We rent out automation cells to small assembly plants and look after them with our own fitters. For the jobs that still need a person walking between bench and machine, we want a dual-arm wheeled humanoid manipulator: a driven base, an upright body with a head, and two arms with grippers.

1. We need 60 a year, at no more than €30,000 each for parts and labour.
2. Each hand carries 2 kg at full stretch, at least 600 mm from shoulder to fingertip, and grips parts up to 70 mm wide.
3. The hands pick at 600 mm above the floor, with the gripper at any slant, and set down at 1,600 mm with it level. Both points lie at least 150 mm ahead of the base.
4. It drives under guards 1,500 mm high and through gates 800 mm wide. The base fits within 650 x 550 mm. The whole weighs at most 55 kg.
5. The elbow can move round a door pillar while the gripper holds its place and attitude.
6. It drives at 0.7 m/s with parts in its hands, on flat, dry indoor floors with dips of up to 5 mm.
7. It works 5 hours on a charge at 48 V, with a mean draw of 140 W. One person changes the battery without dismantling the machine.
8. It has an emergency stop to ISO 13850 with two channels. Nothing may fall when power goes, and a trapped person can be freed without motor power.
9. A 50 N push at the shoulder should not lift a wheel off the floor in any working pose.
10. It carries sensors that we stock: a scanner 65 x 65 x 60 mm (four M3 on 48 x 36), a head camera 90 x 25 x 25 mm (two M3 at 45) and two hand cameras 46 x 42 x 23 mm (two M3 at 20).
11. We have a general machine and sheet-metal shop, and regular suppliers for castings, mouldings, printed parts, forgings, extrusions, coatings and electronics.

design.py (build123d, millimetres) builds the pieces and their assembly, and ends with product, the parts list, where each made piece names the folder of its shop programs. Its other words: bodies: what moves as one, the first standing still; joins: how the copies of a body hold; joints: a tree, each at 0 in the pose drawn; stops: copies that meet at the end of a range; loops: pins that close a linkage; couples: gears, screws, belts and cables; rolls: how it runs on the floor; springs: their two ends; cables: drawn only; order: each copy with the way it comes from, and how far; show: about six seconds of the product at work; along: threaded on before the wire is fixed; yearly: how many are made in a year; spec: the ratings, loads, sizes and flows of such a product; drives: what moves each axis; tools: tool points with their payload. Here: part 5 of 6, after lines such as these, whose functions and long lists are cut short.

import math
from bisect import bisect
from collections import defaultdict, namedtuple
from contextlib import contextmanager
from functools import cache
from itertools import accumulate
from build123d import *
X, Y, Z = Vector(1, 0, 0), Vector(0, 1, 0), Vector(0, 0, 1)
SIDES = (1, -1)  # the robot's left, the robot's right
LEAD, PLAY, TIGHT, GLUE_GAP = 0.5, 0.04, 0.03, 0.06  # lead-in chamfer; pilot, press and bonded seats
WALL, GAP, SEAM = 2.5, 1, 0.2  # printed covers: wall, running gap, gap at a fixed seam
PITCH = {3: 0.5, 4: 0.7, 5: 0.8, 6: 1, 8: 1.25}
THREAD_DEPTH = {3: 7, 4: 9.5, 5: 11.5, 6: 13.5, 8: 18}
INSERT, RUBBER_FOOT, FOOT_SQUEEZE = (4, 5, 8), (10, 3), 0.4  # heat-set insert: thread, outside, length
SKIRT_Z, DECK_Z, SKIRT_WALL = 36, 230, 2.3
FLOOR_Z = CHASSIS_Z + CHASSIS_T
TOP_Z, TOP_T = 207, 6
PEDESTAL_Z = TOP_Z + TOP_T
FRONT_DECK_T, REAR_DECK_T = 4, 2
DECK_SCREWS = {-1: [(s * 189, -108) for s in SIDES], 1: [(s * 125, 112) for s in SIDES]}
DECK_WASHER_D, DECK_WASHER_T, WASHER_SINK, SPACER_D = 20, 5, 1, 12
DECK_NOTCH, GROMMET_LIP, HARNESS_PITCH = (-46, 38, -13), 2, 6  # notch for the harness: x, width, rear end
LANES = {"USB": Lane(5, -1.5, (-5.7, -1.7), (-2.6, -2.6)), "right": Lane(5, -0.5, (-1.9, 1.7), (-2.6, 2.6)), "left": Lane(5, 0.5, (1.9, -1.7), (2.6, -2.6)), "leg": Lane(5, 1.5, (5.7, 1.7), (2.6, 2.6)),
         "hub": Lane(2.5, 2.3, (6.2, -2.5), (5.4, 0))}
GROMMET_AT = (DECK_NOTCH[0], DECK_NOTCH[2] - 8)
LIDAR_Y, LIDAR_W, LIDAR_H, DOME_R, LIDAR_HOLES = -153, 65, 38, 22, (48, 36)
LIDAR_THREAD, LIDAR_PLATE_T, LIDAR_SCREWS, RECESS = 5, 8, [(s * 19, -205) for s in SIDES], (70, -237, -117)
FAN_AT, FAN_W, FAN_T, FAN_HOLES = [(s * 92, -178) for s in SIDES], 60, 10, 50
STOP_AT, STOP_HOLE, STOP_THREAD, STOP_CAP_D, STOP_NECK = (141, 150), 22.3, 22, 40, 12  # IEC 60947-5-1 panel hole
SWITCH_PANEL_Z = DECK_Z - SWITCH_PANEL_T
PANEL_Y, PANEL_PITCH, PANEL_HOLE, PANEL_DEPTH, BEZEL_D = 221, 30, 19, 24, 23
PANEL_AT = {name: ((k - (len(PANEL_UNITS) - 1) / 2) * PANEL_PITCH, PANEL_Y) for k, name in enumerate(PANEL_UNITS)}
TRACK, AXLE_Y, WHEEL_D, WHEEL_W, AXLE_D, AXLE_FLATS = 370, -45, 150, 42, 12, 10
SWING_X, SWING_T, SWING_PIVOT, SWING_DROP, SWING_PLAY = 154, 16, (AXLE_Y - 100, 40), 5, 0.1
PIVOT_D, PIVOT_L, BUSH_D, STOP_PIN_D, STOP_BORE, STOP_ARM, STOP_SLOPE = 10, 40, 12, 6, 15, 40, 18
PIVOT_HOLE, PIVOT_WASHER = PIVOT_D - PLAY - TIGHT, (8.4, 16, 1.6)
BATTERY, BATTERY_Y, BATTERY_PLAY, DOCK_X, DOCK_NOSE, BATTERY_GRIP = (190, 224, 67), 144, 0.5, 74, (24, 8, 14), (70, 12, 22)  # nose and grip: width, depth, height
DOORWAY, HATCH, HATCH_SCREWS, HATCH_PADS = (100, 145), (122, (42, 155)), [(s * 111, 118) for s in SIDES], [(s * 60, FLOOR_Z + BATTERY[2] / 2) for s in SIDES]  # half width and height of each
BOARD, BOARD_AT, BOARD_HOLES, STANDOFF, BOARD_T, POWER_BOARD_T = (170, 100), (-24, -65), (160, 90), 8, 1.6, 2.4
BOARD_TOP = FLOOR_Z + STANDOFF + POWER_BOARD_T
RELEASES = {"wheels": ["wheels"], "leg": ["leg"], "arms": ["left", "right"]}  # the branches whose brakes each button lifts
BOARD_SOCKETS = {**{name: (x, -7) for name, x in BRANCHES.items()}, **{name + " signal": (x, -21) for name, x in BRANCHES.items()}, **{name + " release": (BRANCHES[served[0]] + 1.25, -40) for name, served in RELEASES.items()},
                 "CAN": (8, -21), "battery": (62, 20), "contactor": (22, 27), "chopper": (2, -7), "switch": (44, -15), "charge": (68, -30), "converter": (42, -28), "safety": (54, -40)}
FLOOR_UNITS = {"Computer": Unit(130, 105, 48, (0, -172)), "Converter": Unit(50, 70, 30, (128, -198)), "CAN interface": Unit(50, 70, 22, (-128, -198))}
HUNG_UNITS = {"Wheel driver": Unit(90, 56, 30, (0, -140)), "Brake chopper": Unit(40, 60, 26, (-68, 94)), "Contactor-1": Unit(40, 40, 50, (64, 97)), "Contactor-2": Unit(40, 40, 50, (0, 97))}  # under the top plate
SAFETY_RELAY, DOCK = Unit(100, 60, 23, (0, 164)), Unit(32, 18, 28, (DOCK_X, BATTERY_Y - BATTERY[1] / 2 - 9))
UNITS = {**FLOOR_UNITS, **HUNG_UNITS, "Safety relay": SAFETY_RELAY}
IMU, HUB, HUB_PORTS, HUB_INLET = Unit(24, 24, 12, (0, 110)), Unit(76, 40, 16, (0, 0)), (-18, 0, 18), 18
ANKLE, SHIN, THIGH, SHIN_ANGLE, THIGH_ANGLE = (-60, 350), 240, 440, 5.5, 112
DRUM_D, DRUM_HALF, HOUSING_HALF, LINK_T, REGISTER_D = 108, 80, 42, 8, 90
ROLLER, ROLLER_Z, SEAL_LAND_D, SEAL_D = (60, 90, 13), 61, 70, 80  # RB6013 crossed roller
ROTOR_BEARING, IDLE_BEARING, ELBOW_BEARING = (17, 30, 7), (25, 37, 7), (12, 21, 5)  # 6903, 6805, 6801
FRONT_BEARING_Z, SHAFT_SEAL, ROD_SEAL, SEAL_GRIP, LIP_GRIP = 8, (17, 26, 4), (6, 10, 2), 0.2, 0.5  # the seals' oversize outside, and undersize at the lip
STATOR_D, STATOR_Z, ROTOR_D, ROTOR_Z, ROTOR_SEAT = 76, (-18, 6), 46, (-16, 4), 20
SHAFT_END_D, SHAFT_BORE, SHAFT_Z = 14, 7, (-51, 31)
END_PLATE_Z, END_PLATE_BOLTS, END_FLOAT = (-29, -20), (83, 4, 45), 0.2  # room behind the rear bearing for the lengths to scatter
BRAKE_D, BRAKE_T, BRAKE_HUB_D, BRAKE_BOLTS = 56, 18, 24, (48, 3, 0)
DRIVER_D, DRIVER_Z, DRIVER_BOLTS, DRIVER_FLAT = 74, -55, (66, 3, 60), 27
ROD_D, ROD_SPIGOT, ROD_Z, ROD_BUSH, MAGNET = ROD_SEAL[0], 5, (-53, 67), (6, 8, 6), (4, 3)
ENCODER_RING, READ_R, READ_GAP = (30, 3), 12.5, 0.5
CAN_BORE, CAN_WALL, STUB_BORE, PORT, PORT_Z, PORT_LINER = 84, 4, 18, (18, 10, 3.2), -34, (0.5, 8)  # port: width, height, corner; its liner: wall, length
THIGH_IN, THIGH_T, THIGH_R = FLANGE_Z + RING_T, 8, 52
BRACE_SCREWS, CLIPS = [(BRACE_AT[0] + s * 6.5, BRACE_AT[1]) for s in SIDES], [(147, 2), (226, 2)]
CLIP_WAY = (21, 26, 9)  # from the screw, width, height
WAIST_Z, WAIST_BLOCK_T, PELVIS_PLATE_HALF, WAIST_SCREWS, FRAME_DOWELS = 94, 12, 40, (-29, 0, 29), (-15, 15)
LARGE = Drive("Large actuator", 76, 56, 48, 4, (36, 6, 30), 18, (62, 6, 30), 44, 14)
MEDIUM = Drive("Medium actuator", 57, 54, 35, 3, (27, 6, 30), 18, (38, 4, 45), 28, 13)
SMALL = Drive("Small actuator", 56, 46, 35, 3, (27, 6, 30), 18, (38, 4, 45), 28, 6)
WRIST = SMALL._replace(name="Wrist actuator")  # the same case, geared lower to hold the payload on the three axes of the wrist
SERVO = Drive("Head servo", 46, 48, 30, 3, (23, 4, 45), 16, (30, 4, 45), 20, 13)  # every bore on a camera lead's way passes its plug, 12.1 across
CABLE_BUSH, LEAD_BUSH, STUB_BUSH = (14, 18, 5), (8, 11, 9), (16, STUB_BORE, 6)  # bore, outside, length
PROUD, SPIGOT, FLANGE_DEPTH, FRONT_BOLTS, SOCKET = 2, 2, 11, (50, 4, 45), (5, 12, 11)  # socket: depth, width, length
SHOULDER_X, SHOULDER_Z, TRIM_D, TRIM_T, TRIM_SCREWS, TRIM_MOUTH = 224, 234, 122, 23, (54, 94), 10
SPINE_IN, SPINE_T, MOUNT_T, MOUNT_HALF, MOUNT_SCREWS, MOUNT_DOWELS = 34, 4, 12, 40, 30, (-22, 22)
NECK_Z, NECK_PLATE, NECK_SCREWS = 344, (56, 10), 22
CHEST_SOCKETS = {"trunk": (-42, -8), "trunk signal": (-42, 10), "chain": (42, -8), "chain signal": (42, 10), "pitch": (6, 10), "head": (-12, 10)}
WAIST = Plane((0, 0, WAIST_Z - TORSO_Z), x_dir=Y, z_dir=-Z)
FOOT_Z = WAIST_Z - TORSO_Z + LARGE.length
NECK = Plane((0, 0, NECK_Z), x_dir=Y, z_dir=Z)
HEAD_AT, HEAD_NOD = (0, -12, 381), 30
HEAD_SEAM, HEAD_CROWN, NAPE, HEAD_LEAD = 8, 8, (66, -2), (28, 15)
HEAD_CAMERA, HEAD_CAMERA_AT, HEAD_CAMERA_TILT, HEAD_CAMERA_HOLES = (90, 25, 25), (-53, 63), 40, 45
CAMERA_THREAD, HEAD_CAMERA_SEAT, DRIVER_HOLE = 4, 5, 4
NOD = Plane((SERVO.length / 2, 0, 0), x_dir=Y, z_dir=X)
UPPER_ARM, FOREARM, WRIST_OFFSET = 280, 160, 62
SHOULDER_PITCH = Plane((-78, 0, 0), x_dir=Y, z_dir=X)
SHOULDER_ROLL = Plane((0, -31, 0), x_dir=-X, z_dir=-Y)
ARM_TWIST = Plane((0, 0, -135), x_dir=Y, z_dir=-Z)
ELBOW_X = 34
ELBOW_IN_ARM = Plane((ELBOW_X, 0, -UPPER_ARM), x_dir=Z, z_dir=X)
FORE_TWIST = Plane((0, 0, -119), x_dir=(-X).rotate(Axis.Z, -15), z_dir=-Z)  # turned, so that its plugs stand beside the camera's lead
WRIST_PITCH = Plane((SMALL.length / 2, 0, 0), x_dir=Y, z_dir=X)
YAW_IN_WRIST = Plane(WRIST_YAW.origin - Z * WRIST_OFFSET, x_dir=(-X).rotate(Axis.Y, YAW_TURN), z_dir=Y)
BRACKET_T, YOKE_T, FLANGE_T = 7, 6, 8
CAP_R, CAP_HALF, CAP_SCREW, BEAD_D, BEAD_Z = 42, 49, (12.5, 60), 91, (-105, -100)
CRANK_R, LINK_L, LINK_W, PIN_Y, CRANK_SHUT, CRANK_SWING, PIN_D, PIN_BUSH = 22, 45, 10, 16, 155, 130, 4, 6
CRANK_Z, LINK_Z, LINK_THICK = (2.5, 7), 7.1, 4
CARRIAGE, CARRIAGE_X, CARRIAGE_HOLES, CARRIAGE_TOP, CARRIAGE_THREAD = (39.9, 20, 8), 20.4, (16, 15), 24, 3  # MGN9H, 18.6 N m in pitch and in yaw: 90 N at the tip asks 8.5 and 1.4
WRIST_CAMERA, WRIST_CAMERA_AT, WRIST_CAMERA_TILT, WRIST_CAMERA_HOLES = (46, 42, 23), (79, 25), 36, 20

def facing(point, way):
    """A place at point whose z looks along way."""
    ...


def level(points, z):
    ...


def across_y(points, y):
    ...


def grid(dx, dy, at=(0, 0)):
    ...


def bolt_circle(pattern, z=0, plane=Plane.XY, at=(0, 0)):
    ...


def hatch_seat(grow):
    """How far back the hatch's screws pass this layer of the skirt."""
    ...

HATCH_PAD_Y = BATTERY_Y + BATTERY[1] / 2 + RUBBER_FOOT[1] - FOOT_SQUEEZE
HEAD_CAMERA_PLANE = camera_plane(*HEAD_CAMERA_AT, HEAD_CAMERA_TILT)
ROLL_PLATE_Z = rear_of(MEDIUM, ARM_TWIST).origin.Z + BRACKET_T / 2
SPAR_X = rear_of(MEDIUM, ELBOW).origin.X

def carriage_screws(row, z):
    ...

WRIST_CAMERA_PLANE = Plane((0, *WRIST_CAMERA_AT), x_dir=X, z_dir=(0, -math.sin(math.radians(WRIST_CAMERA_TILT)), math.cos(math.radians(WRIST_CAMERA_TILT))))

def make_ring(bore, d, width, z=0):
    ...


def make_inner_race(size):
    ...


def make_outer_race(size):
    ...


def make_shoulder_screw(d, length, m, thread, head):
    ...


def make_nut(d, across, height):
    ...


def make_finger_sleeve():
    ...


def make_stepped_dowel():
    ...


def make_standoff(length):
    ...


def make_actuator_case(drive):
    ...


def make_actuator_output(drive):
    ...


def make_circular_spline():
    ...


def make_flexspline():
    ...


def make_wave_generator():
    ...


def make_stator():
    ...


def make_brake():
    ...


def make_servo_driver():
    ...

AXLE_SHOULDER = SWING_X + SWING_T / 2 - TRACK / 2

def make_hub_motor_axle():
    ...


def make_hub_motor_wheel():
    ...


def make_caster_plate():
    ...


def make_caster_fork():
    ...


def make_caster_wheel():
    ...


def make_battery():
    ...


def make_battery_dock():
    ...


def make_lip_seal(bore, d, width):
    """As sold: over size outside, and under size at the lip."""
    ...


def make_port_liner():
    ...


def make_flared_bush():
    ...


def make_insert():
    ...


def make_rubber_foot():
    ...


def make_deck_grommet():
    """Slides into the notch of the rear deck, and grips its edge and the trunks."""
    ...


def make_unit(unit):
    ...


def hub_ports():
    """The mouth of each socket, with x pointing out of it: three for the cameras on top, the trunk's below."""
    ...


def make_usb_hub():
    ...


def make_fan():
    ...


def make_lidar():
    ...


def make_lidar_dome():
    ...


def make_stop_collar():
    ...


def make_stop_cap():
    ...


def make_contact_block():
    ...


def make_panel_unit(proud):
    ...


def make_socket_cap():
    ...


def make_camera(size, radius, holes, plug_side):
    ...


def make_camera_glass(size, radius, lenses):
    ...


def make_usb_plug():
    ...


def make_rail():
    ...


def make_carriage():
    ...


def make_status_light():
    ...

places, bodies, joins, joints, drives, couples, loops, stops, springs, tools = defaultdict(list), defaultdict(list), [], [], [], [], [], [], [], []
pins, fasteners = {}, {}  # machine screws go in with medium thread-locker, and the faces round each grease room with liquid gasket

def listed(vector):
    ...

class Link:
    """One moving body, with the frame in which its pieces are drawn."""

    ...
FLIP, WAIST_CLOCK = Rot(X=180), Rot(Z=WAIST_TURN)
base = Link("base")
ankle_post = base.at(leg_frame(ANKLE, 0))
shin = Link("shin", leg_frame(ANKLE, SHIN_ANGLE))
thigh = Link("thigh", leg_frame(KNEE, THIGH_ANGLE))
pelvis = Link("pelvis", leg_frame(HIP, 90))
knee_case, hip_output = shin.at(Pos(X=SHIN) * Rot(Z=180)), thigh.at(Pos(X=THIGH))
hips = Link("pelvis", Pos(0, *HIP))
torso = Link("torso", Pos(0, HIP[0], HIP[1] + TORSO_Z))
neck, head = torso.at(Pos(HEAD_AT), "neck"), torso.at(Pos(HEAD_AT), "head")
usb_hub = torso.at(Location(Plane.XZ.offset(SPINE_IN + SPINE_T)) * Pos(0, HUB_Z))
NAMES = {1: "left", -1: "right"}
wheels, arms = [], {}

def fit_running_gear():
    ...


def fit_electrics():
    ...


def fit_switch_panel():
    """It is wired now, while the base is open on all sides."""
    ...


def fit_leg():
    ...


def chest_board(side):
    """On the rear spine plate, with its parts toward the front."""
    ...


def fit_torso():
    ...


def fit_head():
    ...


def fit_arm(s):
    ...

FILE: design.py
def close_base():
    with base.group("rear deck", [Z * 46, Y * 420]):
        sheet = base.put("Rear deck", Z, 30, Pos(Z=DECK_Z))
        joins.append([base.put("Deck grommet", -Y, 30, Pos(*GROMMET_AT, DECK_Z)), sheet, "press"])
    with base.group("front deck", [Z * 8, -Y * 260]):
        deck = base.put("Front deck", Z)
        joins.extend([base.put(f"{side.title()} vent", Z, 30), deck, "glue"] for side in NAMES.values())
    for end, thick in ((1, REAR_DECK_T), (-1, FRONT_DECK_T - WASHER_SINK)):
        top = DECK_Z + thick + DECK_WASHER_T
        base.put_all("Deck washer", Z, 10, [Pos(p) for p in level(DECK_SCREWS[end], DECK_Z + thick)])
        base.screws(level(DECK_SCREWS[end], top), -Z, 5, top - PEDESTAL_Z, "Bright countersunk screw", TOP_T)
    lidar = base.at(Pos(0, LIDAR_Y, PEDESTAL_Z))
    with lidar.group("lidar", Z, 80):
        lidar.put("Lidar plate", Z)
        lidar.step([lidar.add("Lidar", Pos(Z=LIDAR_PLATE_T)), lidar.add("Lidar dome", Pos(Z=LIDAR_PLATE_T + LIDAR_H))], Z, 30)
        lidar.screws(level(grid(*LIDAR_HOLES), 0), Z, 3, LIDAR_PLATE_T, "Countersunk screw", LIDAR_THREAD)
    base.screws(level(LIDAR_SCREWS, PEDESTAL_Z + LIDAR_PLATE_T), -Z, 4, LIDAR_PLATE_T, most=TOP_T)
    base.put("Battery", Y, BATTERY[1] + 30, Pos(0, BATTERY_Y, FLOOR_Z))  # last in, and first out: two screws free it
    with base.group("battery hatch", Y, 30):
        hatch = base.put("Battery hatch", Y)
        joins.extend([foot, hatch, "glue"] for foot in base.put_all("Rubber foot", -Y, 10, [facing(p, Y) for p in across_y(HATCH_PADS, HATCH_PAD_Y)]))
    base.screws(across_y(HATCH_SCREWS, hatch_seat(WALL)), -Y, 4, WALL + SKIRT_WALL + 1, "Button screw", INSERT[2] + 1)


fit_running_gear()
fit_electrics()
fit_switch_panel()
fit_leg()
fit_torso()
fit_head()
for s in SIDES:
    fit_arm(s)
close_base()


# ================================================================ parts list
ALU, ALU_HARD, ALU_SHEET, NYLON = "aluminium 6061-T6", "aluminium 7075-T6", "aluminium 5052-H32", "PA12"
BLACK_METAL, BRIGHT, BLACK, BROWN = "black anodised", "aluminium", "#202124 paint", "#8f6238 paint"
MADE = {
    ("ABS", BROWN): ["Skirt"],
    (NYLON, BROWN): ["Left side panel", "Right side panel", "Left vent", "Right vent", "Collar", "Shoulder ring", "Face shell", "Skull shell", "Fork cover", "Battery hatch"],
    (NYLON, BLACK): ["Front deck", "Pelvis front", "Pelvis back", "Chest", "Back", "Barrel front", "Barrel back", "Left cap front", "Left cap back", "Right cap front", "Right cap back", "Arm front", "Arm back",
                     "Drum cover", "Slotted drum cover"],
    (NYLON, "black plastic"): ["Ear", "Cable clip", "Finger", "Rail cap", "Camera bracket", "Front stay", "Hatch frame"],
    (NYLON, "#c4c6c8 paint"): ["Socket guard"],
    (ALU_SHEET, BLACK): ["Rear deck", "Shin cover"],
    (ALU_SHEET, BRIGHT): ["Battery rail"],
    (ALU, BLACK_METAL): ["Chassis", "Top plate", "Switch panel", "Lidar plate", "Deck washer", "Bearing housing", "Seal ring", "Rear housing", "Shin plate", "Thigh plate", "Brace", "Neck bracket", "Shoulder bracket", "Roll bracket",
                         "Idle arm", "Crank", "Gripper link", "Finger carrier"],
    (ALU, BRIGHT): ["Post", "Panel post", "Deck spacer", "Pivot block", "Swing arm", "Spring seat", "Motor housing", "Bearing clamp", "End plate", "Output ring", "Idle ring", "Drive cheek", "Idle cheek", "Pelvis plate", "Waist block", "Drive mount",
                    "Neck plate", "Spine plate", "Head plate"],
    (ALU_HARD, BLACK_METAL): ["Rung", "Arm spar", "Elbow fork", "Twist yoke", "Pitch yoke", "Yaw yoke", "Gripper frame"],
    (ALU_HARD, BRIGHT): ["Output hub", "Elbow axle"],
    ("steel C45", "steel"): ["Rotor shaft"],
    ("spring steel", "zinc steel"): ["Wheel spring"],
    ("stainless steel 304", "stainless steel"): ["Encoder rod"],
    ("rubber NBR", "black rubber"): ["Finger pad"],
    ("FR4", "green plastic"): ["Power board", "Chest board"],
}


def threads(points, way, m, depth=None):
    return [{"male": False, "d": m, "pitch": PITCH[m], "from": listed(p), "to": listed(Vector(p) + way * (depth or THREAD_DEPTH[m]))} for p in points]


def stud(d, pitch, start, end):
    return [{"male": True, "d": d, "pitch": pitch, "from": [0, 0, start], "to": [0, 0, end]}]


def bought(name, make, grams=None, finish=None, material=None, tapped=None):
    return make, {k: v for k, v in dict(bought=name, grams=grams, finish=finish, material=material, threads=tapped).items() if v}


BOUGHT = {}
for drive, name, grams, finish in ((LARGE, "hollow-shaft planetary actuator 76 x 56, 48:1, 33/73 N m, 48 V 5 A peak supply, spring-applied brake with release input, crossed roller, two encoders, CAN driver with switchable termination", 700, "aluminium"),
                                   (MEDIUM, "hollow-shaft planetary actuator 57 x 54, 50:1, 15/34 N m, 48 V 3 A peak supply, spring-applied brake with release input, two encoders, CAN driver", 400, "aluminium"),
                                   (SMALL, "planetary actuator 56 x 46, 10:1, 4/10 N m, 48 V 1 A peak supply, spring-applied brake with release input, two encoders, CAN driver with switchable termination", 320, BLACK_METAL),
                                   (WRIST, "planetary actuator 56 x 46, 36:1, 7.5/20 N m, 48 V 2 A peak supply, spring-applied brake with release input, two encoders, CAN driver", 350, BLACK_METAL),
                                   (SERVO, "hollow-shaft geared bus servo 46 x 48, 1/3 N m, 48 V 0.5 A peak supply, magnetic encoder on the output", 120, BLACK_METAL)):
    BOUGHT[drive.name + " case"] = bought(name, lambda d=drive: make_actuator_case(d), 0.85 * grams, finish, ALU,
                                          threads(bolt_circle(drive.case_bolts, -drive.length), Z, drive.m) + threads(bolt_circle(FRONT_BOLTS, -PROUD) if drive is SMALL else [], -Z, 3))
    BOUGHT[drive.name + " output"] = bought(name, lambda d=drive: make_actuator_output(d), 0.15 * grams, "steel", "steel C45", threads(bolt_circle(drive.out_bolts), -Z, drive.m))
for piece, name, size, grams in (("Rotor bearing", "BEARING 6903", ROTOR_BEARING, None), ("Idle bearing", "BEARING 6805", IDLE_BEARING, None), ("Elbow bearing", "BEARING 6801", ELBOW_BEARING, None),
                                 ("Crossed roller", "crossed roller bearing RB6013, 60 x 90 x 13", ROLLER, 300)):
    BOUGHT[piece + " inner ring"] = bought(name, lambda size=size: make_inner_race(size), grams and 0.3 * grams, "steel", grams and "bearing steel 100Cr6")
    BOUGHT[piece + " outer ring"] = bought(name, lambda size=size: make_outer_race(size), grams and 0.7 * grams, "steel", grams and "bearing steel 100Cr6")
for piece, name, grams in (("Computer", "fanless Linux computer 12 V 40 W", 650), ("Converter", "DC-DC converter 48 V to 12 V 150 W, outputs fused at 7.5 A and 3 A", 180), ("CAN interface", "USB to four-channel CAN interface 5 V 2 W, each channel terminated", 70),
                           ("Wheel driver", "two-channel brushless wheel driver 48 V, 14 A peak supply, 2 x 15 A phase, brake outputs with release input, CAN with switchable termination", 240),
                           ("Contactor-1", "DC contactor 60 V 100 A with precharge and a mirror contact, suppressed coil 48 V 3 W", 210), ("Brake chopper", "regeneration clamp 56 V 50 W", 110),
                           ("Safety relay", "safety relay 48 V 4 W, two channels with short detection, monitored start, feedback loop, instant and delayed contacts", 200)):
    BOUGHT[piece.split("-")[0]] = bought(name, lambda piece=piece: make_unit(UNITS[piece]), grams, "dark grey paint", ALU)
STRAIN_WAVE, MOTOR, BRAKE = "strain wave reducer set size 25, high torque, 160:1, wave generator with Oldham hub", "frameless brushless motor 76 x 24, 48 V, 18 A peak phase, 1.25/3 N m, thermistor", "spring-applied brake 56 x 18, 48 V 6 W, 1.6 N m"
HUB_MOTOR, CASTER, GUIDE = "brushless hub motor wheel 150 mm with solid tyre, 48 V 150 W, 5/15 N m, spring-applied brake 5 N m, Hall sensors and encoder", "swivel caster 50 mm, polyurethane, ball race", "linear guide MGN9H, rail 160 with two carriages"
LIDAR, STOP = "dome lidar 65 x 65 x 60, 12 V 7 W", "emergency stop button 22 mm, 40 mm mushroom, twist release"
BAR_CAMERA, SMALL_CAMERA = "depth camera 90 x 25 x 25, USB 5 V 3 W", "depth camera 46 x 42 x 23, USB 5 V 2 W"
BOUGHT |= {
    "Circular spline": bought(STRAIN_WAVE, make_circular_spline, 170, "steel", "ductile iron"),
    "Flexspline": bought(STRAIN_WAVE, make_flexspline, 90, "steel", "alloy steel 42CrMo4"),
    "Wave generator": bought(STRAIN_WAVE, make_wave_generator, 160, "steel", "bearing steel 100Cr6"),
    "Stepped dowel": bought("hardened stepped locating pin, shank 4 m6 x 6, head 3.9 x 6", make_stepped_dowel, 1.2, "steel", "bearing steel 100Cr6"),
    "Stator": bought(MOTOR, make_stator, 300, "copper", "electrical steel M270-35A"),
    "Rotor": bought(MOTOR, lambda: make_ring(ROTOR_SEAT, ROTOR_D, ROTOR_Z[1] - ROTOR_Z[0], ROTOR_Z[0]), 110, "steel", "steel C45"),
    "Brake": bought(BRAKE, make_brake, 190, "blackened steel", "steel C45"),
    "Brake hub": bought(BRAKE, lambda: make_ring(SHAFT_END_D, BRAKE_HUB_D, 12, END_PLATE_Z[0] - 14), 25, "steel", "steel C45"),
    "Servo driver": bought("round servo driver 48 V, 6 A peak supply, 20 A phase, CAN, on-axis and nonius absolute encoders, brake output with release input", make_servo_driver, 40, "green plastic", "FR4"),
    "Encoder ring": bought("nonius encoder ring 14 x 30 x 3, two tracks of 32 and 31 pole pairs", lambda: make_ring(SHAFT_END_D + TIGHT + GLUE_GAP, *ENCODER_RING, SHAFT_Z[0]), 7, "dark grey plastic"),
    "Encoder magnet": bought("encoder magnet 4 x 3, NdFeB, magnetised across its diameter", lambda: make_ring(0, *MAGNET), 0.3, "steel", "steel C45"),
    "Rod bush": bought("plain bush 6 x 8 x 6, self-lubricating", lambda: make_ring(ROD_BUSH[0] + PLAY, ROD_BUSH[1] + TIGHT, ROD_BUSH[2]), 1, "bronze", "sintered bronze"),
    "Shaft seal": bought("rotary shaft lip seal 17 x 26 x 4", lambda: make_lip_seal(*SHAFT_SEAL), 2, "black rubber", "rubber NBR"),
    "Output seal": bought("rotary shaft lip seal 70 x 80 x 5", lambda: make_lip_seal(SEAL_LAND_D, SEAL_D, 5), 9, "black rubber", "rubber NBR"),
    "Rod seal": bought("rotary shaft lip seal 6 x 10 x 2", lambda: make_lip_seal(*ROD_SEAL), 0.2, "black rubber", "rubber NBR"),
    "Deck grommet": bought("slit cable entry grommet for four 5 mm leads and one of 2.5, 2 mm sheet", make_deck_grommet, 3, "black rubber", "rubber NBR"),
    "Port liner": bought("oblong nylon cable bush 18 x 10 x 8", make_port_liner, 0.3, "black plastic", "PA6"),
    "Flared bush": bought("flared nylon cable bush 14 x 18 x 9", make_flared_bush, 0.8, "black plastic", "PA6"),
    "Insert": bought("INSERT M4x8", make_insert),
    "Rubber foot": bought("FOOT 10x3", make_rubber_foot),
    "Finger sleeve": bought("flanged steel compression limiter 3.2 x 4.5 x 8, flange 8 x 1", make_finger_sleeve, 0.8, "steel", "stainless steel 304"),
    **{piece: bought(f"hexagon spacer M3 x {length}, male-female", lambda length=length: make_standoff(length), round(0.2 * length, 1), "brass", "brass C360", stud(3, 0.5, 0, -5) + threads([(0, 0, length)], -Z, 3, 6.5))
       for piece, length in (("Board standoff", STANDOFF), ("Driver standoff", END_PLATE_Z[0] - DRIVER_Z))},
    "Hub motor axle": bought(HUB_MOTOR, make_hub_motor_axle, 900, "steel", "steel C45", stud(AXLE_D, 1.75, AXLE_SHOULDER - SWING_T + 1, AXLE_SHOULDER - SWING_T - 11)),
    "Hub motor wheel": bought(HUB_MOTOR, make_hub_motor_wheel, 850, "black plastic", ALU),
    "Axle nut": bought("ISO4035 M12", lambda: make_nut(AXLE_D, 18, 6)),
    "Pivot screw": bought("shoulder screw ISO 7379 10 x 40 M8", lambda: make_shoulder_screw(PIVOT_D, PIVOT_L, 8, 13, (16, 7)), 38, "blackened steel", "bolt steel 23MnB4", stud(8, 1.25, 0, -13)),

    "Pivot washer": bought("ISO7089 M8", lambda: make_ring(*PIVOT_WASHER)),
    "Pivot nut": bought("ISO4032 M8", lambda: make_nut(8, 13, 6.8)),
    "Pivot bush": bought("plain bush 10 x 12 x 16", lambda: make_ring(PIVOT_D + PLAY, BUSH_D + TIGHT, SWING_T), 4, "bronze", "phosphor bronze"),
    "Stop pin": bought("hardened dowel pin ISO 8734, 6 x 24", lambda: make_ring(0, STOP_PIN_D, 24), 5, "steel", "bearing steel 100Cr6"),
    "Caster plate": bought(CASTER, make_caster_plate, 90, "zinc steel", "steel DC01"),
    "Caster fork": bought(CASTER, make_caster_fork, 70, "blackened steel", "steel DC01"),
    "Caster wheel": bought(CASTER, make_caster_wheel, 40, "black plastic", "PA6"),
    "Battery": bought("slide-in lithium-ion battery pack 48 V 18 Ah, 90 A peak, with protection board, thermistor and 60 A fuse", make_battery, 4200, "blue plastic", "ABS"),
    "Battery dock": bought("blind-mate battery connector 60 V 100 A, keyed, with floating contacts", make_battery_dock, 40, "black plastic", "PBT-GF30"),
    "Inertial sensor": bought("inertial sensor module, USB 5 V 0.3 W", lambda: make_unit(IMU), 15, "black plastic", "ABS"),
    "USB hub": bought("four-port USB 3 hub with fixing ears, USB-C, self-powered from a locking 12 V 2 A inlet, 1.5 A a port, 1 W", make_usb_hub, 55, "black plastic", "ABS"),
    "Fan": bought("fan 60 x 10, 12 V 1.5 W", make_fan, 25, "black plastic", "PBT-GF30"),
    "Lidar": bought(LIDAR, make_lidar, 230, "aluminium", ALU, threads(level(grid(*LIDAR_HOLES), 0), Z, 3, LIDAR_THREAD)),
    "Lidar dome": bought(LIDAR, make_lidar_dome, 35, "#6b6a2e plastic", "PC"),
    "Stop button": bought(STOP, make_stop_collar, 25, "black plastic", "PA6", stud(STOP_THREAD, 1.5, -1, -20)),
    "Stop button cap": bought(STOP, make_stop_cap, 10, "#d0232a plastic", "PA6"),
    "Stop contact block": bought("contact block with M22 ring nut, two normally closed contacts, 48 V 2 A", make_contact_block, 30, "black plastic", "PA6",
                                 [{"male": False, "d": STOP_THREAD, "pitch": 1.5, "from": [0, 0, 0], "to": [0, 0, -22]}]),
    "Main switch": bought("latching push switch 19 mm, 48 V 5 A", lambda: make_panel_unit(4), 20, "stainless steel", "stainless steel 304", stud(PANEL_HOLE, 1, 0, -14)),
    "Start button": bought("momentary push button 19 mm, normally open, 48 V 2 A", lambda: make_panel_unit(4), 15, "stainless steel", "stainless steel 304", stud(PANEL_HOLE, 1, 0, -14)),
    "Release button": bought("momentary push button 19 mm, recessed, normally open, 48 V 3 A", lambda: make_panel_unit(3), 15, "stainless steel", "stainless steel 304", stud(PANEL_HOLE, 1, 0, -14)),
    "Socket cap": bought("push-on sealing cap for the 19 mm charge socket", make_socket_cap, 2, "black rubber", "rubber NBR"),
    "Charge socket": bought("keyed charge socket 19 mm, 54.6 V 5 A", lambda: make_panel_unit(7), 20, "chrome", "zinc", stud(PANEL_HOLE, 1, 0, -14)),
    "Panel nut": bought("panel nut M19 x 1", lambda: make_nut(PANEL_HOLE, 22, 3), 3, "chrome", "brass C360", [{"male": False, "d": PANEL_HOLE, "pitch": 1, "from": [0, 0, 0], "to": [0, 0, 3]}]),
    "Head camera": bought(BAR_CAMERA, lambda: make_camera(HEAD_CAMERA, 9, HEAD_CAMERA_HOLES, -1), 68, "#c9c9c6 paint", ALU, threads(bolt_circle((HEAD_CAMERA_HOLES, 2, 0), -HEAD_CAMERA[2] / 2), Z, 3, CAMERA_THREAD)),
    "Head camera glass": bought(BAR_CAMERA, lambda: make_camera_glass(HEAD_CAMERA, 9, (-32, -14, 18, 32)), 4, "black plastic", "glass"),
    "Wrist camera": bought(SMALL_CAMERA, lambda: make_camera(WRIST_CAMERA, 7, WRIST_CAMERA_HOLES, 1), 56, "#e6e6e2 paint", ALU, threads(bolt_circle((WRIST_CAMERA_HOLES, 2, 0), -WRIST_CAMERA[2] / 2), Z, 3, CAMERA_THREAD)),
    "Wrist camera glass": bought(SMALL_CAMERA, lambda: make_camera_glass(WRIST_CAMERA, 7, (-9, 9)), 4, "#14222e plastic", "glass"),
    "USB plug": bought("USB-C plug, moulded on its lead", make_usb_plug, 4, "black plastic", "PVC"),
    **{piece: bought(f"nylon cable bush {bore} x {d} x {width}", lambda size=(bore, d - GLUE_GAP, width): make_ring(*size), 0.5, "black plastic", "PA6")
       for piece, (bore, d, width) in (("Cable bush", CABLE_BUSH), ("Lead bush", LEAD_BUSH), ("Stub bush", STUB_BUSH))},
    "Status light": bought("green light pipe 6 mm", lambda: make_status_light(), 0.5, "#35e04a plastic", "PC"),
    "Rail": bought(GUIDE, make_rail, 60, "steel", "stainless steel 420"),
    "Carriage": bought(GUIDE, make_carriage, 26, "blackened steel", "stainless steel 420", threads(carriage_screws(1, CARRIAGE_TOP) + carriage_screws(-1, CARRIAGE_TOP), -Z, 3, CARRIAGE_THREAD)),
    "Crank pin": bought("low-head shoulder screw 4 x 4 M3", lambda: make_shoulder_screw(PIN_D, LINK_THICK + 0.2, 3, 4, (7, 2)), 1.2, "steel", "stainless steel 304", stud(3, 0.5, 0, -4)),
    "Link bush": bought("plain bush 4 x 6 x 4", lambda: make_ring(PIN_D + PLAY, PIN_BUSH, LINK_THICK), 0.5, "bronze", "phosphor bronze"),
    "Link pin": bought("ISO2338 4x14", lambda: make_ring(0, PIN_D, 14)),
    **{piece: bought(f"ISO2338 {d}x{length}", lambda size=(d, length): make_ring(0, *size)) for piece, (d, length) in pins.items()},
    **{piece: bought(name, make, finish="stainless steel" if piece.startswith("Bright") else "blackened steel") for piece, (name, make) in fasteners.items()},
}


def folder_of(piece):
    return piece.lower().replace(" ", "_")


def copies(piece):
    shape = BOUGHT[piece][0]() if piece in BOUGHT else globals()["make_" + folder_of(piece)]()
    return [place * shape for place in places[piece]]


# ================================================================ harness
cables = []
CORES, POLE_PITCH = {1: "red rubber", -1: "black rubber"}, 10.9  # XT90


def lead(d, *runs, finish="black rubber"):
    """A cable that runs straight from corner to corner and rounds each as widely as it can, up to ten diameters."""
    owners, points = zip(*(corner for run in runs for corner in run))
    legs = [b - a for a, b in zip(points, points[1:])]
    ways = [leg.normalized() for leg in legs]
    turns = [0, *(math.tan(math.radians(a.get_angle(b)) / 2) for a, b in zip(ways, ways[1:])), 0]
    room = [leg.length / max(a + b, 1e-6) for leg, a, b in zip(legs, turns, turns[1:])]
    stations = [(owners[0], points[0], ways[0])]
    for k in range(1, len(legs)):
        radius, before, after = min(10 * d, room[k - 1], room[k]), ways[k - 1], ways[k]
        back = radius * turns[k]
        crown = [(points[k] + (after - before).normalized() * radius * (math.hypot(1, turns[k]) - 1), (before + after).normalized())] if turns[k] > 0.7 else []
        for point, way in [(points[k] - before * back, before), *crown, (points[k] + after * back, after)]:
            if (point - stations[-1][1]).length > 1:
                stations.append((owners[k], point, way))
    stations = [s for s in stations if (s[1] - points[-1]).length > 1] + [(owners[-1], points[-1], ways[-1])]
    cables.append({"d": d, "finish": finish, "through": [[owner, [round(v, 2) for v in point], listed(way)] for owner, point, way in stations]})


def on_board(name, z):
    """Up from a socket of the power board."""
    x, y = (a + b for a, b in zip(BOARD_AT, BOARD_SOCKETS[name]))
    return base.via((x, y, BOARD_TOP), (x, y, z))


def off_board(name, way, out, core):
    """Level, out of one pole (1, -1) of the two heavy sockets on the power board's edge."""
    pad = Vector(*BOARD_AT, BOARD_TOP + 5) + Vector(BOARD_SOCKETS[name]) + way.cross(Z) * (core * POLE_PITCH / 2)
    return base.via(pad + way * 12, pad + way * out)


def on_unit(name, face, x, out):
    """Out from the socket in a boxed unit's front (-1) or rear (1)."""
    _, width, height, (ux, uy) = UNITS[name]
    z = FLOOR_Z + height / 2 if name in FLOOR_UNITS else (TOP_Z if name in HUNG_UNITS else SWITCH_PANEL_Z) - height / 2
    return base.via(*((ux + x, uy + face * (width / 2 + reach), z) for reach in (-3, out)))


def on_relay(x, z):
    """Out from a terminal of the safety relay, and down."""
    run = on_unit("Safety relay", 1, x, 10)
    return run + base.via((x, run[-1][1].Y, z))


def on_panel(name, z):
    """Down from a unit of the switch panel."""
    return base.via((*PANEL_AT[name], DECK_Z - PANEL_DEPTH), (*PANEL_AT[name], z))


def on_drive(link, drive, *way, across=0):
    """Out from an actuator's socket, in steps along its radius and its axis; link: at its output face."""
    x, z = drive.d / 2 - SOCKET[0], SOCKET[2] / 2 - drive.length
    return link.via((x + 2, across, z), *((x + out, across, z + along) for out, along in way))


def on_chest_board(side, name, y):
    """Forward from a socket of a chest board."""
    board, face = torso.at(chest_board(side)), SPINE_IN - STANDOFF
    return board.via(*((*CHEST_SOCKETS[name], z) for z in (BOARD_T, face - y)))


def on_hub(port, out):
    """From the tail of a plug in the USB hub."""
    return usb_hub.at(hub_ports()[port]).via((18, 0, 0), (18 + out, 0, 0))


def wire_power():
    for k, colour in CORES.items():
        x, z = DOCK_X + k * POLE_PITCH / 2, BOARD_TOP + 5
        lead(5, off_board("battery", X, x - BOARD_AT[0] - BOARD_SOCKETS["battery"][0], k), base.via((x, DOCK.at[1] - DOCK.width / 2, z)), finish=colour)
    for k, name in ((1, "Contactor-1"), (-1, "Contactor-2")):  # out through one, and back through the other
        lead(5, off_board("contactor", Y, 40, k), on_unit(name, -1, 7 * k, 36)[::-1], finish=CORES[1])
    lead(5, on_unit("Contactor-1", -1, -7, 16), on_unit("Contactor-2", -1, 7, 16)[::-1], finish=CORES[1])
    lead(4, on_board("chopper", 128), base.via((-22, -10, 128)), on_unit("Brake chopper", -1, 0, 30)[::-1])
    lead(5, on_board("wheels", 112), base.via((-66, -92, 140), (-8, -92, 146)), on_unit("Wheel driver", 1, -8, 20)[::-1])
    lead(3.5, on_board("switch", 146), base.via((36, -40, 146)), on_panel("switch", 146)[::-1])
    lead(3.5, on_board("charge", 146), on_panel("charge", 146)[::-1])
    lead(3.5, on_board("converter", 132), base.via((95, -112, 132), (95, -142, 112)), on_unit("Converter", 1, -12, 16)[::-1])
    lead(4, on_unit("Converter", -1, -12, 14), base.via((86, -238, 96)), on_unit("Computer", -1, 36, 16)[::-1])
    for s, (x, y) in zip(SIDES, FAN_AT):
        for k, colour in CORES.items():
            lead(1.4, on_unit("Converter", 1, 8 + 4 * s + k, 12), base.via((136 + 4 * s + k, -151, 172 + 3 * s + k), (x - k, y, 172 + 3 * s + k), (x - k, y, PEDESTAL_Z)), finish=colour)
    for s, side in NAMES.items():  # it leaves the axle at a slant, clear of the chassis
        end = TRACK / 2 + AXLE_SHOULDER - SWING_T - 11
        lead(5, Link(f"{side} swing arm").via((s * end, AXLE_Y, WHEEL_D / 2), (s * (end - 14), AXLE_Y, WHEEL_D / 2 + 22)), base.via((s * 118, AXLE_Y - 6, 150), (s * 100, -90, 192)), on_unit("Wheel driver", 1, s * 24, 22)[::-1])


def wire_safety():
    lead(4, base.via((*STOP_AT, SWITCH_PANEL_Z - 42), (*STOP_AT, 164)), on_relay(28, 164)[::-1])
    lead(3, on_panel("start", 186), on_relay(6, 186)[::-1])
    for x, name in ((17, "Contactor-1"), (-6, "Contactor-2")):
        lead(3, on_relay(x, TOP_Z - UNITS[name].height / 2), on_unit(name, 1, 0, 16)[::-1])
    lead(3, on_relay(-17, 152), base.via((50, -60, 152)), on_board("safety", 152)[::-1])
    lead(3, on_relay(-28, 152), base.via((-28, -107, 140)), on_unit("Computer", 1, -28, 12)[::-1])
    for k, name in enumerate(RELEASES):
        x, z = -108 + 4 * k, 150 + 4 * k
        lead(2.5, on_panel(name + " release", z), base.via((x, 60, z), (x, -88, z)), on_board(name + " release", z - 12)[::-1])


def wire_signals():
    lead(3.5, on_unit("Computer", -1, -36, 16), base.via((-86, -238, 94)), on_unit("CAN interface", -1, 12, 14)[::-1])
    lead(5, on_unit("CAN interface", 1, 12, 18), base.via((-94, -143, 112), (-70, -122, 138), (-36, -104, 126)), on_board("CAN", 126)[::-1])
    sensor = PEDESTAL_Z + IMU.height / 2
    lead(3, on_unit("Computer", -1, 18, 32), base.via((18, -256, 158), (-22, 56, 158), (-22, 56, sensor), (0, 80, sensor), (0, IMU.at[1] - IMU.width / 2 + 3, sensor)))
    plug = PEDESTAL_Z + LIDAR_PLATE_T + 14
    lead(4.5, base.via((0, LIDAR_Y - LIDAR_W / 2 - 34, plug), (0, RECESS[1] + 3.5, plug), (0, RECESS[1] + 3.5, 190)), on_unit("Computer", -1, 0, 32)[::-1], finish="dark grey rubber")


def through_drum(case, lane, leaves=True):
    """In at a leg joint's port, past brake and driver, and out of its stub, or to the driver's socket."""
    (across, high), (y, x) = lane.port, lane.bore
    past, behind = DRIVER_FLAT + 7.5 + high, DRIVER_Z - 12.7 - high
    end = [(x, y, behind)] if leaves else [(14, y, behind), (6, y, DRIVER_Z - BOARD_T - 6)]
    return case.via((DRUM_D / 2 - 2, across, PORT_Z + high), (past, across, PORT_Z + high), (past, across, behind), *end)


def up_the_thigh(lane):
    """From the knee's stub in a loop to the clips, and in a second loop to the hip's stub."""
    k, (y, x), face = lane.k, lane.bore, -THIGH_IN - THIGH_T - 3
    (lower, at), (upper, _) = CLIPS
    clip = at + CLIP_WAY[0] - 1.5 + 5.1 * k
    return (knee_case.via((x, y, face - 56 - 9 * k)) + thigh.via((lower - 60, clip, face - 2), (lower - 20, clip, face), (upper + 24, clip, face), (THIGH - 90, 5.2 * k + 10, face - 42 - 7 * k), (THIGH, y, face - 27 - 6 * k))
            + pelvis.via((x, y, face)))


def wire_leg():
    def from_the_deck(lane, low):
        """Through the grommet, and in a loop under the shin that the ankle draws out as it rises."""
        x, y, z, reach = GROMMET_AT[0] + HARNESS_PITCH * lane.k, GROMMET_AT[1], 268 - 6 * lane.k, 30 + 6 * lane.k
        return base.via((x, y, low), (x, y, TOP_Z - 5), (x, y, DECK_Z + 6), (x, y, z), (reach, y - 2, z), (reach, 115, z - 10), (reach - 60, 115, z), (reach - 50, 40, z + 12))

    def to_the_knee(lane):
        return shin.via((SHIN - 96, -lane.port[0], PORT_Z + lane.port[1]))

    def to_the_torso(lane):
        """From the hip's port in two bends to the waist's bore, and through it."""
        (across, high), (y, x) = lane.port, lane.bore
        rise = DRUM_D / 2 + 17 - x
        return pelvis.via((rise, across, PORT_Z + high), (rise, y, x), (WAIST_Z + 4, y, x)) + torso.via((x, -y, FOOT_Z + 2))

    def trunk(name, low):
        lane = LANES[name]
        return (from_the_deck(lane, low) + shin.via((116 - 6 * lane.k, -30, -8 + 6 * lane.k)) + to_the_knee(lane) + through_drum(knee_case, lane) + up_the_thigh(lane)
                + through_drum(pelvis, lane)[:0:-1] + to_the_torso(lane))

    leg = LANES["leg"]
    socket = (*leg.bore[::-1], DRIVER_Z - BOARD_T - 5)
    lead(leg.d, on_board("leg", 184), from_the_deck(leg, 184), shin.via((100, -36, 10), (106, -6, PORT_Z)), through_drum(shin, LANES["USB"], False), finish="#1d3f8f rubber")
    lead(leg.d, through_drum(shin, leg, False)[::-1], shin.via((96, 6, PORT_Z)), to_the_knee(leg), through_drum(knee_case, leg, False))
    lead(leg.d, knee_case.via(socket), up_the_thigh(leg), pelvis.via(socket))
    lead(leg.d, through_drum(pelvis, leg, False)[:0:-1], to_the_torso(leg), torso.via((3, -2, FOOT_Z + 21), (68, 4, FOOT_Z + 21)), on_drive(torso.at(WAIST).at(WAIST_CLOCK), LARGE, (28, 0))[::-1])
    for s, side in NAMES.items():
        low = 168 + 4 * s
        lead(LANES[side].d, on_board(side, low), trunk(side, low), torso.via((-s * 6, -s * 4, FOOT_Z + 32)), on_chest_board(s, "trunk", -20)[::-1])
    before = -SPINE_IN - SPINE_T - HUB.height / 2
    lead(LANES["USB"].d, on_unit("Computer", -1, -18, 32), base.via((-18, -256, 166), (-66, -96, 156), (-64, -56, 156)), trunk("USB", 156), torso.via((-2, 2, 88), (0, before, 102)), on_hub(3, 18)[::-1])
    lead(LANES["hub"].d, on_unit("Converter", 1, -4, 12), base.via((124, -151, 164), (70, -146, 164)), trunk("hub", 176), torso.via((2, -8, 78), (12, before, 94)),
         usb_hub.via(*((HUB_INLET, out - HUB.width / 2, HUB.height / 2) for out in (-24, 8))))
    for case in (shin, knee_case, pelvis):
        lead(4, case.via((0, DRIVER_BOLTS[0] / 2, STATOR_Z[0] + 1), (0, DRIVER_BOLTS[0] / 2, DRIVER_Z)))
        for k, colour in CORES.items():
            lead(1.4, case.via((-BRAKE_D / 2 + 8, k, END_PLATE_Z[0] - BRAKE_T), (-BRAKE_D / 2 + 8, k, DRIVER_Z)), finish=colour)


def wire_head():
    def through_the_neck(x):
        return torso.via((x, 0, 250), (x, 0, NECK_Z - 4)) + neck.via((x, -HEAD_AT[1], -31), (x, 38, -14))

    lead(3, on_chest_board(1, "head", -8), torso.via((-12, -8, 186), (0, 46, 238), (0, 43, 290), (0, 42, 308)), on_drive(torso.at(NECK), SERVO, (8, 2))[::-1])
    lead(3, on_chest_board(-1, "head", -14), torso.via((6, -14, 200)), through_the_neck(-2), on_drive(neck.at(NOD), SMALL, (18, 0))[::-1])
    lead(3.5, on_hub(1, 16), torso.via((2, 0, 232)), through_the_neck(2), head.via((2, 40, HEAD_LEAD[1]), (-30, *HEAD_LEAD), (-62, *HEAD_LEAD), (-100, 0, 34)),
         head.at(HEAD_CAMERA_PLANE).via((-92, 0, -3), (-HEAD_CAMERA[0] / 2 - 18, 0, -3)))


def wire_arm(s):
    socket, barrel, cap, upper, fore, twist, wrist, hand, palm = (arms[s][k] for k in ("socket", "barrel", "cap", "upper", "fore", "twist", "wrist", "hand", "palm"))
    behind, over_bore, beside = CAP_HALF - 7.5, ROLL_PLATE_Z + 18, 2.5 - ELBOW_X
    roll, lower_twist, elbow, fore_twist = barrel.at(SHOULDER_ROLL), cap.at(ARM_TWIST), upper.at(ELBOW_IN_ARM), fore.at(FORE_TWIST)
    pitch, yaw = twist.at(WRIST_PITCH), wrist.at(YAW_IN_WRIST)

    def to_the_barrel(z):
        return torso.via((s * 44, 0, SHOULDER_Z + s * z)) + socket.via((-140, 0, z))

    def past_the_elbow(k):
        """Loosely round the back of the axle, long enough for the folded arm."""
        return upper.via((SPAR_X - YOKE_T - 2, 4 + 2 * k, 52 - UPPER_ARM), (beside, 4 + 2 * k, 28 - UPPER_ARM), (beside, 24 + 2 * k, 10 - UPPER_ARM), (beside, 18 + 2 * k, -22 - UPPER_ARM)) + fore.via((beside, 18 + 2 * k, -40), (beside, 2 * k, -58))

    lead(3.5, on_chest_board(s, "pitch", -2), torso.via((s * 22, -2, 184), (s * 26, 14, SHOULDER_Z - 10), (s * 44, 52, SHOULDER_Z - 6)), on_drive(socket.at(SHOULDER_PITCH), LARGE, (20, 0))[::-1])
    lead(4, on_chest_board(s, "chain", -14), torso.via((s * 42, -8, 200)), to_the_barrel(2.5), barrel.via((-64, 0, 2.5)), on_drive(roll, LARGE, (12, 0), across=-2.5)[::-1])
    lead(4, on_drive(roll, LARGE, (3, -22), across=-2.5), cap.via((-2 * s, behind, 0), (-2 * s, behind, over_bore)), on_drive(lower_twist, MEDIUM, (14, 0), across=-2 * s)[::-1])
    lead(4, on_drive(lower_twist, MEDIUM, (14, 0), across=2 * s), cap.via((2 * s, behind - 3, over_bore - 3), (2, 0, over_bore - 3), (2, 0, -110)), upper.via((2, 0, -170)), on_drive(elbow, MEDIUM, (30, 0), across=2.5)[::-1])
    lead(4, on_drive(elbow, MEDIUM, (20, 12), (43, 8), across=-2.5), past_the_elbow(1), fore.via((beside, 3, -73)), on_drive(fore_twist, WRIST, across=-3))
    inner_loop = twist.via((-62, -4, 12), (-50, 50, 22), (-30, 62, -4)) if s > 0 else twist.via((-46, 48, 20), (40, 46, 24), (78, 4, 20), (40, -14, 14), (36, 46, 4))
    lead(4, on_drive(fore_twist, WRIST, (18, 1), across=3), fore.via((-40, 18, -100), (-54, 6, -116)), inner_loop, on_drive(pitch, WRIST, (20, 0))[::-1])
    lead(4, on_drive(pitch, WRIST, (28, -8), across=-3), wrist.via((-62, 52, -18)), on_drive(yaw, WRIST, (34, 0), across=3)[::-1])  # a slack loop beside the wrist, for the whole of its pitch
    lead(4, on_drive(yaw, WRIST, (22, 0), (22, -34), across=-3), hand.via((45, -40, -44)), on_drive(palm, SMALL, (22, 0))[::-1])  # over the yaw axis, for the whole of its swing
    camera_loop = twist.via((-46, -42, 26), (8, -44, 26), (18, -108, 32)) + hand.via((44, -116, -6)) if s > 0 else twist.via((-46, -36, 20), (-6, -46, 6), (-2, -96, -6)) + hand.via((-12, -84, -36), (36, -84, -44))
    lead(3.5, on_hub(1 + s, 14), torso.via((s * 18, -6, SHOULDER_Z - 4)), to_the_barrel(-2.5), barrel.via((-56, 0, -2.5), (-56, 29.5, -2.5), (-30, 29.5, -2.5), (-16, behind, -2.5)), cap.via((2 * s, behind, -6), (2 * s, behind, over_bore + 14), (2 * s, behind, over_bore + 3), (-2, 0, over_bore + 3), (-2, 0, -110)),
         upper.via((-2, 0, -168), (SPAR_X + 5, 3, -204)), past_the_elbow(-1), fore.via((beside, -2, -96), (-50, -2, -114)), camera_loop, palm.at(WRIST_CAMERA_PLANE).via(*((WRIST_CAMERA[0] / 2 + 13, 0, z) for z in (-30, -7))))


wire_power()
wire_safety()
wire_signals()
wire_leg()
wire_head()
for s in SIDES:
    wire_arm(s)


def both_arms(**moves):
    return {f"{side} {joint.replace('_', ' ')}": angle for side in NAMES.values() for joint, angle in moves.items()}


show = [
    {"move": {**{drive["joint"]: 0 for drive in drives if "wheel" not in drive["joint"]}, "roll": 300, "head yaw": 35, **both_arms(gripper=CRANK_SWING, shoulder_roll=20, wrist_yaw=20)}, "seconds": 1.2},
    {"move": {"knee": 10, "hip": -8, "head yaw": 0, "head pitch": 20, **both_arms(shoulder_pitch=35, shoulder_roll=5, elbow=-35, wrist_pitch=-25, wrist_yaw=0, forearm_twist=80)}, "seconds": 1.3},
    {"move": both_arms(gripper=40), "seconds": 0.5},
    {"move": {"ankle": 55, "knee": -72, "hip": 17, "head pitch": 0, **both_arms(shoulder_pitch=20, elbow=10, wrist_pitch=10)}, "seconds": 1.8},
    {"move": {"waist": 20, "head yaw": 30, "left arm twist": -15, "right arm twist": 20, **both_arms(shoulder_pitch=50, elbow=-30, forearm_twist=0)}, "seconds": 1.2},
    {"move": both_arms(gripper=CRANK_SWING), "seconds": 0.5},
]


if __name__ == "__main__":
    assembly = Compound(children=[
        *copies("Chassis"),  # Chassis
        *copies("Post"),  # Post
        *copies("Caster plate"),  # Caster plate
        *copies("Caster fork"),  # Caster fork
        *copies("Caster wheel"),  # Caster wheel
        *copies("Pivot block"),  # Pivot block
        *copies("Stop pin"),  # Stop pin
        *copies("Swing arm"),  # Swing arm
        *copies("Pivot bush"),  # Pivot bush
        *copies("Hub motor axle"),  # Hub motor axle
        *copies("Hub motor wheel"),  # Hub motor wheel
        *copies("Axle nut"),  # Axle nut
        *copies("Pivot screw"),  # Pivot screw
        *copies("Pivot washer"),  # Pivot washer
        *copies("Pivot nut"),  # Pivot nut
        *copies("Wheel spring"),  # Wheel spring
        *copies("Computer"),  # Computer
        *copies("Converter"),  # Converter
        *copies("CAN interface"),  # CAN interface
        *copies("Battery dock"),  # Battery dock
        *copies("Battery rail"),  # Battery rail
        *copies("Panel post"),  # Panel post
        *copies("Board standoff"),  # Board standoff
        *copies("Power board"),  # Power board
        *copies("Switch panel"),  # Switch panel
        *copies("Stop button"),  # Stop button
        *copies("Stop button cap"),  # Stop button cap
        *copies("Stop contact block"),  # Stop contact block
        *copies("Release button"),  # Release button
        *copies("Panel nut"),  # Panel nut
        *copies("Start button"),  # Start button
        *copies("Main switch"),  # Main switch
        *copies("Charge socket"),  # Charge socket
        *copies("Socket cap"),  # Socket cap
        *copies("Safety relay"),  # Safety relay
        *copies("Motor housing"),  # Motor housing
        *copies("Port liner"),  # Port liner
        *copies("Stator"),  # Stator
        *copies("Shaft seal"),  # Shaft seal
        *copies("Rotor shaft"),  # Rotor shaft
        *copies("Rotor"),  # Rotor
        *copies("Rod seal"),  # Rod seal
        *copies("Rod bush"),  # Rod bush
        *copies("Rotor bearing inner ring"),  # Rotor bearing inner ring
        *copies("Rotor bearing outer ring"),  # Rotor bearing outer ring
        *copies("End plate"),  # End plate
        *copies("Lead bush"),  # Lead bush
        *copies("Brake"),  # Brake
        *copies("Brake hub"),  # Brake hub
        *copies("Encoder ring"),  # Encoder ring
        *copies("Circular spline"),  # Circular spline
        *copies("Wave generator"),  # Wave generator
        *copies("Driver standoff"),  # Driver standoff
        *copies("Servo driver"),  # Servo driver
        *copies("Shin plate"),  # Shin plate
        *copies("Output hub"),  # Output hub
        *copies("Crossed roller inner ring"),  # Crossed roller inner ring
        *copies("Crossed roller outer ring"),  # Crossed roller outer ring
        *copies("Bearing clamp"),  # Bearing clamp
        *copies("Stepped dowel"),  # Stepped dowel
        *copies("Flexspline"),  # Flexspline
        *copies("Encoder rod"),  # Encoder rod
        *copies("Encoder magnet"),  # Encoder magnet
        *copies("Bearing housing"),  # Bearing housing
        *copies("Seal ring"),  # Seal ring
        *copies("Output seal"),  # Output seal
        *copies("Rear housing"),  # Rear housing
        *copies("Stub bush"),  # Stub bush
        *copies("Idle bearing inner ring"),  # Idle bearing inner ring
        *copies("Idle bearing outer ring"),  # Idle bearing outer ring
        *copies("Shin cover"),  # Shin cover
        *copies("Slotted drum cover"),  # Slotted drum cover
        *copies("Drum cover"),  # Drum cover
        *copies("Drive cheek"),  # Drive cheek
        *copies("Idle cheek"),  # Idle cheek
        *copies("Top plate"),  # Top plate
        *copies("Fan"),  # Fan
        *copies("Inertial sensor"),  # Inertial sensor
        *copies("Spring seat"),  # Spring seat
        *copies("Wheel driver"),  # Wheel driver
        *copies("Brake chopper"),  # Brake chopper
        *copies("Contactor"),  # Contactor
        *copies("Deck spacer"),  # Deck spacer
        *copies("Skirt"),  # Skirt
        *copies("Left side panel"),  # Left side panel
        *copies("Right side panel"),  # Right side panel
        *copies("Front stay"),  # Front stay
        *copies("Insert"),  # Insert
        *copies("Hatch frame"),  # Hatch frame
        *copies("Output ring"),  # Output ring
        *copies("Thigh plate"),  # Thigh plate
        *copies("Pelvis plate"),  # Pelvis plate
        *copies("Rung"),  # Rung
        *copies("Brace"),  # Brace
        *copies("Idle ring"),  # Idle ring
        *copies("Cable clip"),  # Cable clip
        *copies("Waist block"),  # Waist block
        *copies("Flared bush"),  # Flared bush
        *copies("Large actuator case"),  # Large actuator case
        *copies("Large actuator output"),  # Large actuator output
        *copies("Drive mount"),  # Drive mount
        *copies("Pelvis front"),  # Pelvis front
        *copies("Pelvis back"),  # Pelvis back
        *copies("Spine plate"),  # Spine plate
        *copies("Chest board"),  # Chest board
        *copies("Neck plate"),  # Neck plate
        *copies("Head servo case"),  # Head servo case
        *copies("Head servo output"),  # Head servo output
        *copies("USB hub"),  # USB hub
        *copies("USB plug"),  # USB plug
        *copies("Chest"),  # Chest
        *copies("Back"),  # Back
        *copies("Collar"),  # Collar
        *copies("Shoulder ring"),  # Shoulder ring
        *copies("Neck bracket"),  # Neck bracket
        *copies("Head plate"),  # Head plate
        *copies("Face shell"),  # Face shell
        *copies("Head camera"),  # Head camera
        *copies("Head camera glass"),  # Head camera glass
        *copies("Skull shell"),  # Skull shell
        *copies("Ear"),  # Ear
        *copies("Shoulder bracket"),  # Shoulder bracket
        *copies("Cable bush"),  # Cable bush
        *copies("Barrel front"),  # Barrel front
        *copies("Barrel back"),  # Barrel back
        *copies("Roll bracket"),  # Roll bracket
        *copies("Medium actuator case"),  # Medium actuator case
        *copies("Medium actuator output"),  # Medium actuator output
        *copies("Arm spar"),  # Arm spar
        *copies("Elbow axle"),  # Elbow axle
        *copies("Left cap front"),  # Left cap front
        *copies("Left cap back"),  # Left cap back
        *copies("Socket guard"),  # Socket guard
        *copies("Arm back"),  # Arm back
        *copies("Arm front"),  # Arm front
        *copies("Elbow fork"),  # Elbow fork
        *copies("Wrist actuator case"),  # Wrist actuator case
        *copies("Wrist actuator output"),  # Wrist actuator output
        *copies("Elbow bearing inner ring"),  # Elbow bearing inner ring
        *copies("Elbow bearing outer ring"),  # Elbow bearing outer ring
        *copies("Idle arm"),  # Idle arm
        *copies("Fork cover"),  # Fork cover
        *copies("Twist yoke"),  # Twist yoke
        *copies("Pitch yoke"),  # Pitch yoke

        *copies("Status light"),  # Status light
        *copies("Yaw yoke"),  # Yaw yoke
        *copies("Small actuator case"),  # Small actuator case
        *copies("Small actuator output"),  # Small actuator output
        *copies("Gripper frame"),  # Gripper frame
        *copies("Crank"),  # Crank
        *copies("Gripper link"),  # Gripper link
        *copies("Link bush"),  # Link bush
        *copies("Crank pin"),  # Crank pin
        *copies("Rail"),  # Rail
        *copies("Carriage"),  # Carriage
        *copies("Rail cap"),  # Rail cap
        *copies("Finger carrier"),  # Finger carrier
        *copies("Link pin"),  # Link pin
        *copies("Finger"),  # Finger
        *copies("Finger pad"),  # Finger pad
        *copies("Finger sleeve"),  # Finger sleeve
        *copies("Camera bracket"),  # Camera bracket
        *copies("Wrist camera"),  # Wrist camera
        *copies("Wrist camera glass"),  # Wrist camera glass
        *copies("Right cap front"),  # Right cap front
        *copies("Right cap back"),  # Right cap back
        *copies("Rear deck"),  # Rear deck
        *copies("Deck grommet"),  # Deck grommet
        *copies("Front deck"),  # Front deck
        *copies("Left vent"),  # Left vent
        *copies("Right vent"),  # Right vent
        *copies("Deck washer"),  # Deck washer
        *copies("Lidar plate"),  # Lidar plate
        *copies("Lidar"),  # Lidar
        *copies("Lidar dome"),  # Lidar dome
        *copies("Battery"),  # Battery
        *copies("Battery hatch"),  # Battery hatch
        *copies("Rubber foot"),  # Rubber foot
        *copies("Dowel 3x10"),  # Dowel 3x10
        *copies("Dowel 4x10"),  # Dowel 4x10
        *copies("Dowel 4x12"),  # Dowel 4x12
        *copies("Dowel 4x14"),  # Dowel 4x14
        *copies("Dowel 5x12"),  # Dowel 5x12
        *copies("Dowel 5x16"),  # Dowel 5x16
        *copies("Dowel 5x28"),  # Dowel 5x28
        *copies("Bright countersunk screw M5x30"),  # Bright countersunk screw M5x30
        *copies("Bright screw M4x45"),  # Bright screw M4x45
        *copies("Button screw M3x6"),  # Button screw M3x6
        *copies("Button screw M3x8"),  # Button screw M3x8
        *copies("Button screw M3x10"),  # Button screw M3x10
        *copies("Button screw M3x12"),  # Button screw M3x12
        *copies("Button screw M3x16"),  # Button screw M3x16
        *copies("Button screw M3x18"),  # Button screw M3x18
        *copies("Button screw M4x8"),  # Button screw M4x8
        *copies("Button screw M4x10"),  # Button screw M4x10
        *copies("Button screw M4x12"),  # Button screw M4x12
        *copies("Button screw M4x14"),  # Button screw M4x14
        *copies("Button screw M5x14"),  # Button screw M5x14
        *copies("Button screw M5x18"),  # Button screw M5x18
        *copies("Button screw M6x20"),  # Button screw M6x20
        *copies("Button screw M6x30"),  # Button screw M6x30
        *copies("Countersunk screw M3x8"),  # Countersunk screw M3x8
        *copies("Countersunk screw M3x10"),  # Countersunk screw M3x10
        *copies("Countersunk screw M3x12"),  # Countersunk screw M3x12
        *copies("Countersunk screw M3x14"),  # Countersunk screw M3x14
        *copies("Countersunk screw M4x12"),  # Countersunk screw M4x12
        *copies("Screw M3x8"),  # Screw M3x8
        *copies("Screw M3x12"),  # Screw M3x12
        *copies("Screw M3x14"),  # Screw M3x14
        *copies("Screw M3x16"),  # Screw M3x16
        *copies("Screw M3x25"),  # Screw M3x25
        *copies("Screw M4x14"),  # Screw M4x14
        *copies("Screw M4x16"),  # Screw M4x16
        *copies("Screw M4x18"),  # Screw M4x18
        *copies("Screw M4x20"),  # Screw M4x20
        *copies("Screw M5x18"),  # Screw M5x18
        *copies("Screw M6x10"),  # Screw M6x10
        *copies("Screw M6x16"),  # Screw M6x16
        *copies("Screw M6x18"),  # Screw M6x18
        *copies("Tapping screw 2.9x9.5"),  # Tapping screw 2.9x9.5
        *copies("Tapping screw 2.9x16"),  # Tapping screw 2.9x16
    ])

product = {
    "name": "Dual-arm wheeled humanoid manipulator",
    "yearly": 60,
    "pieces": {**{piece: {"folder": folder_of(piece), "material": material, "finish": finish} for (material, finish), names in MADE.items() for piece in names}, **{piece: entry for piece, (_, entry) in BOUGHT.items()}},
    "bodies": dict(bodies),
    "joins": joins,
    "joints": joints,
    "stops": stops,
    "springs": springs,
    "loops": loops,
    "couples": couples,
    "drives": drives,
    "tools": tools,
    "rolls": {"along": [0, -1, 0], "wheels": wheels},
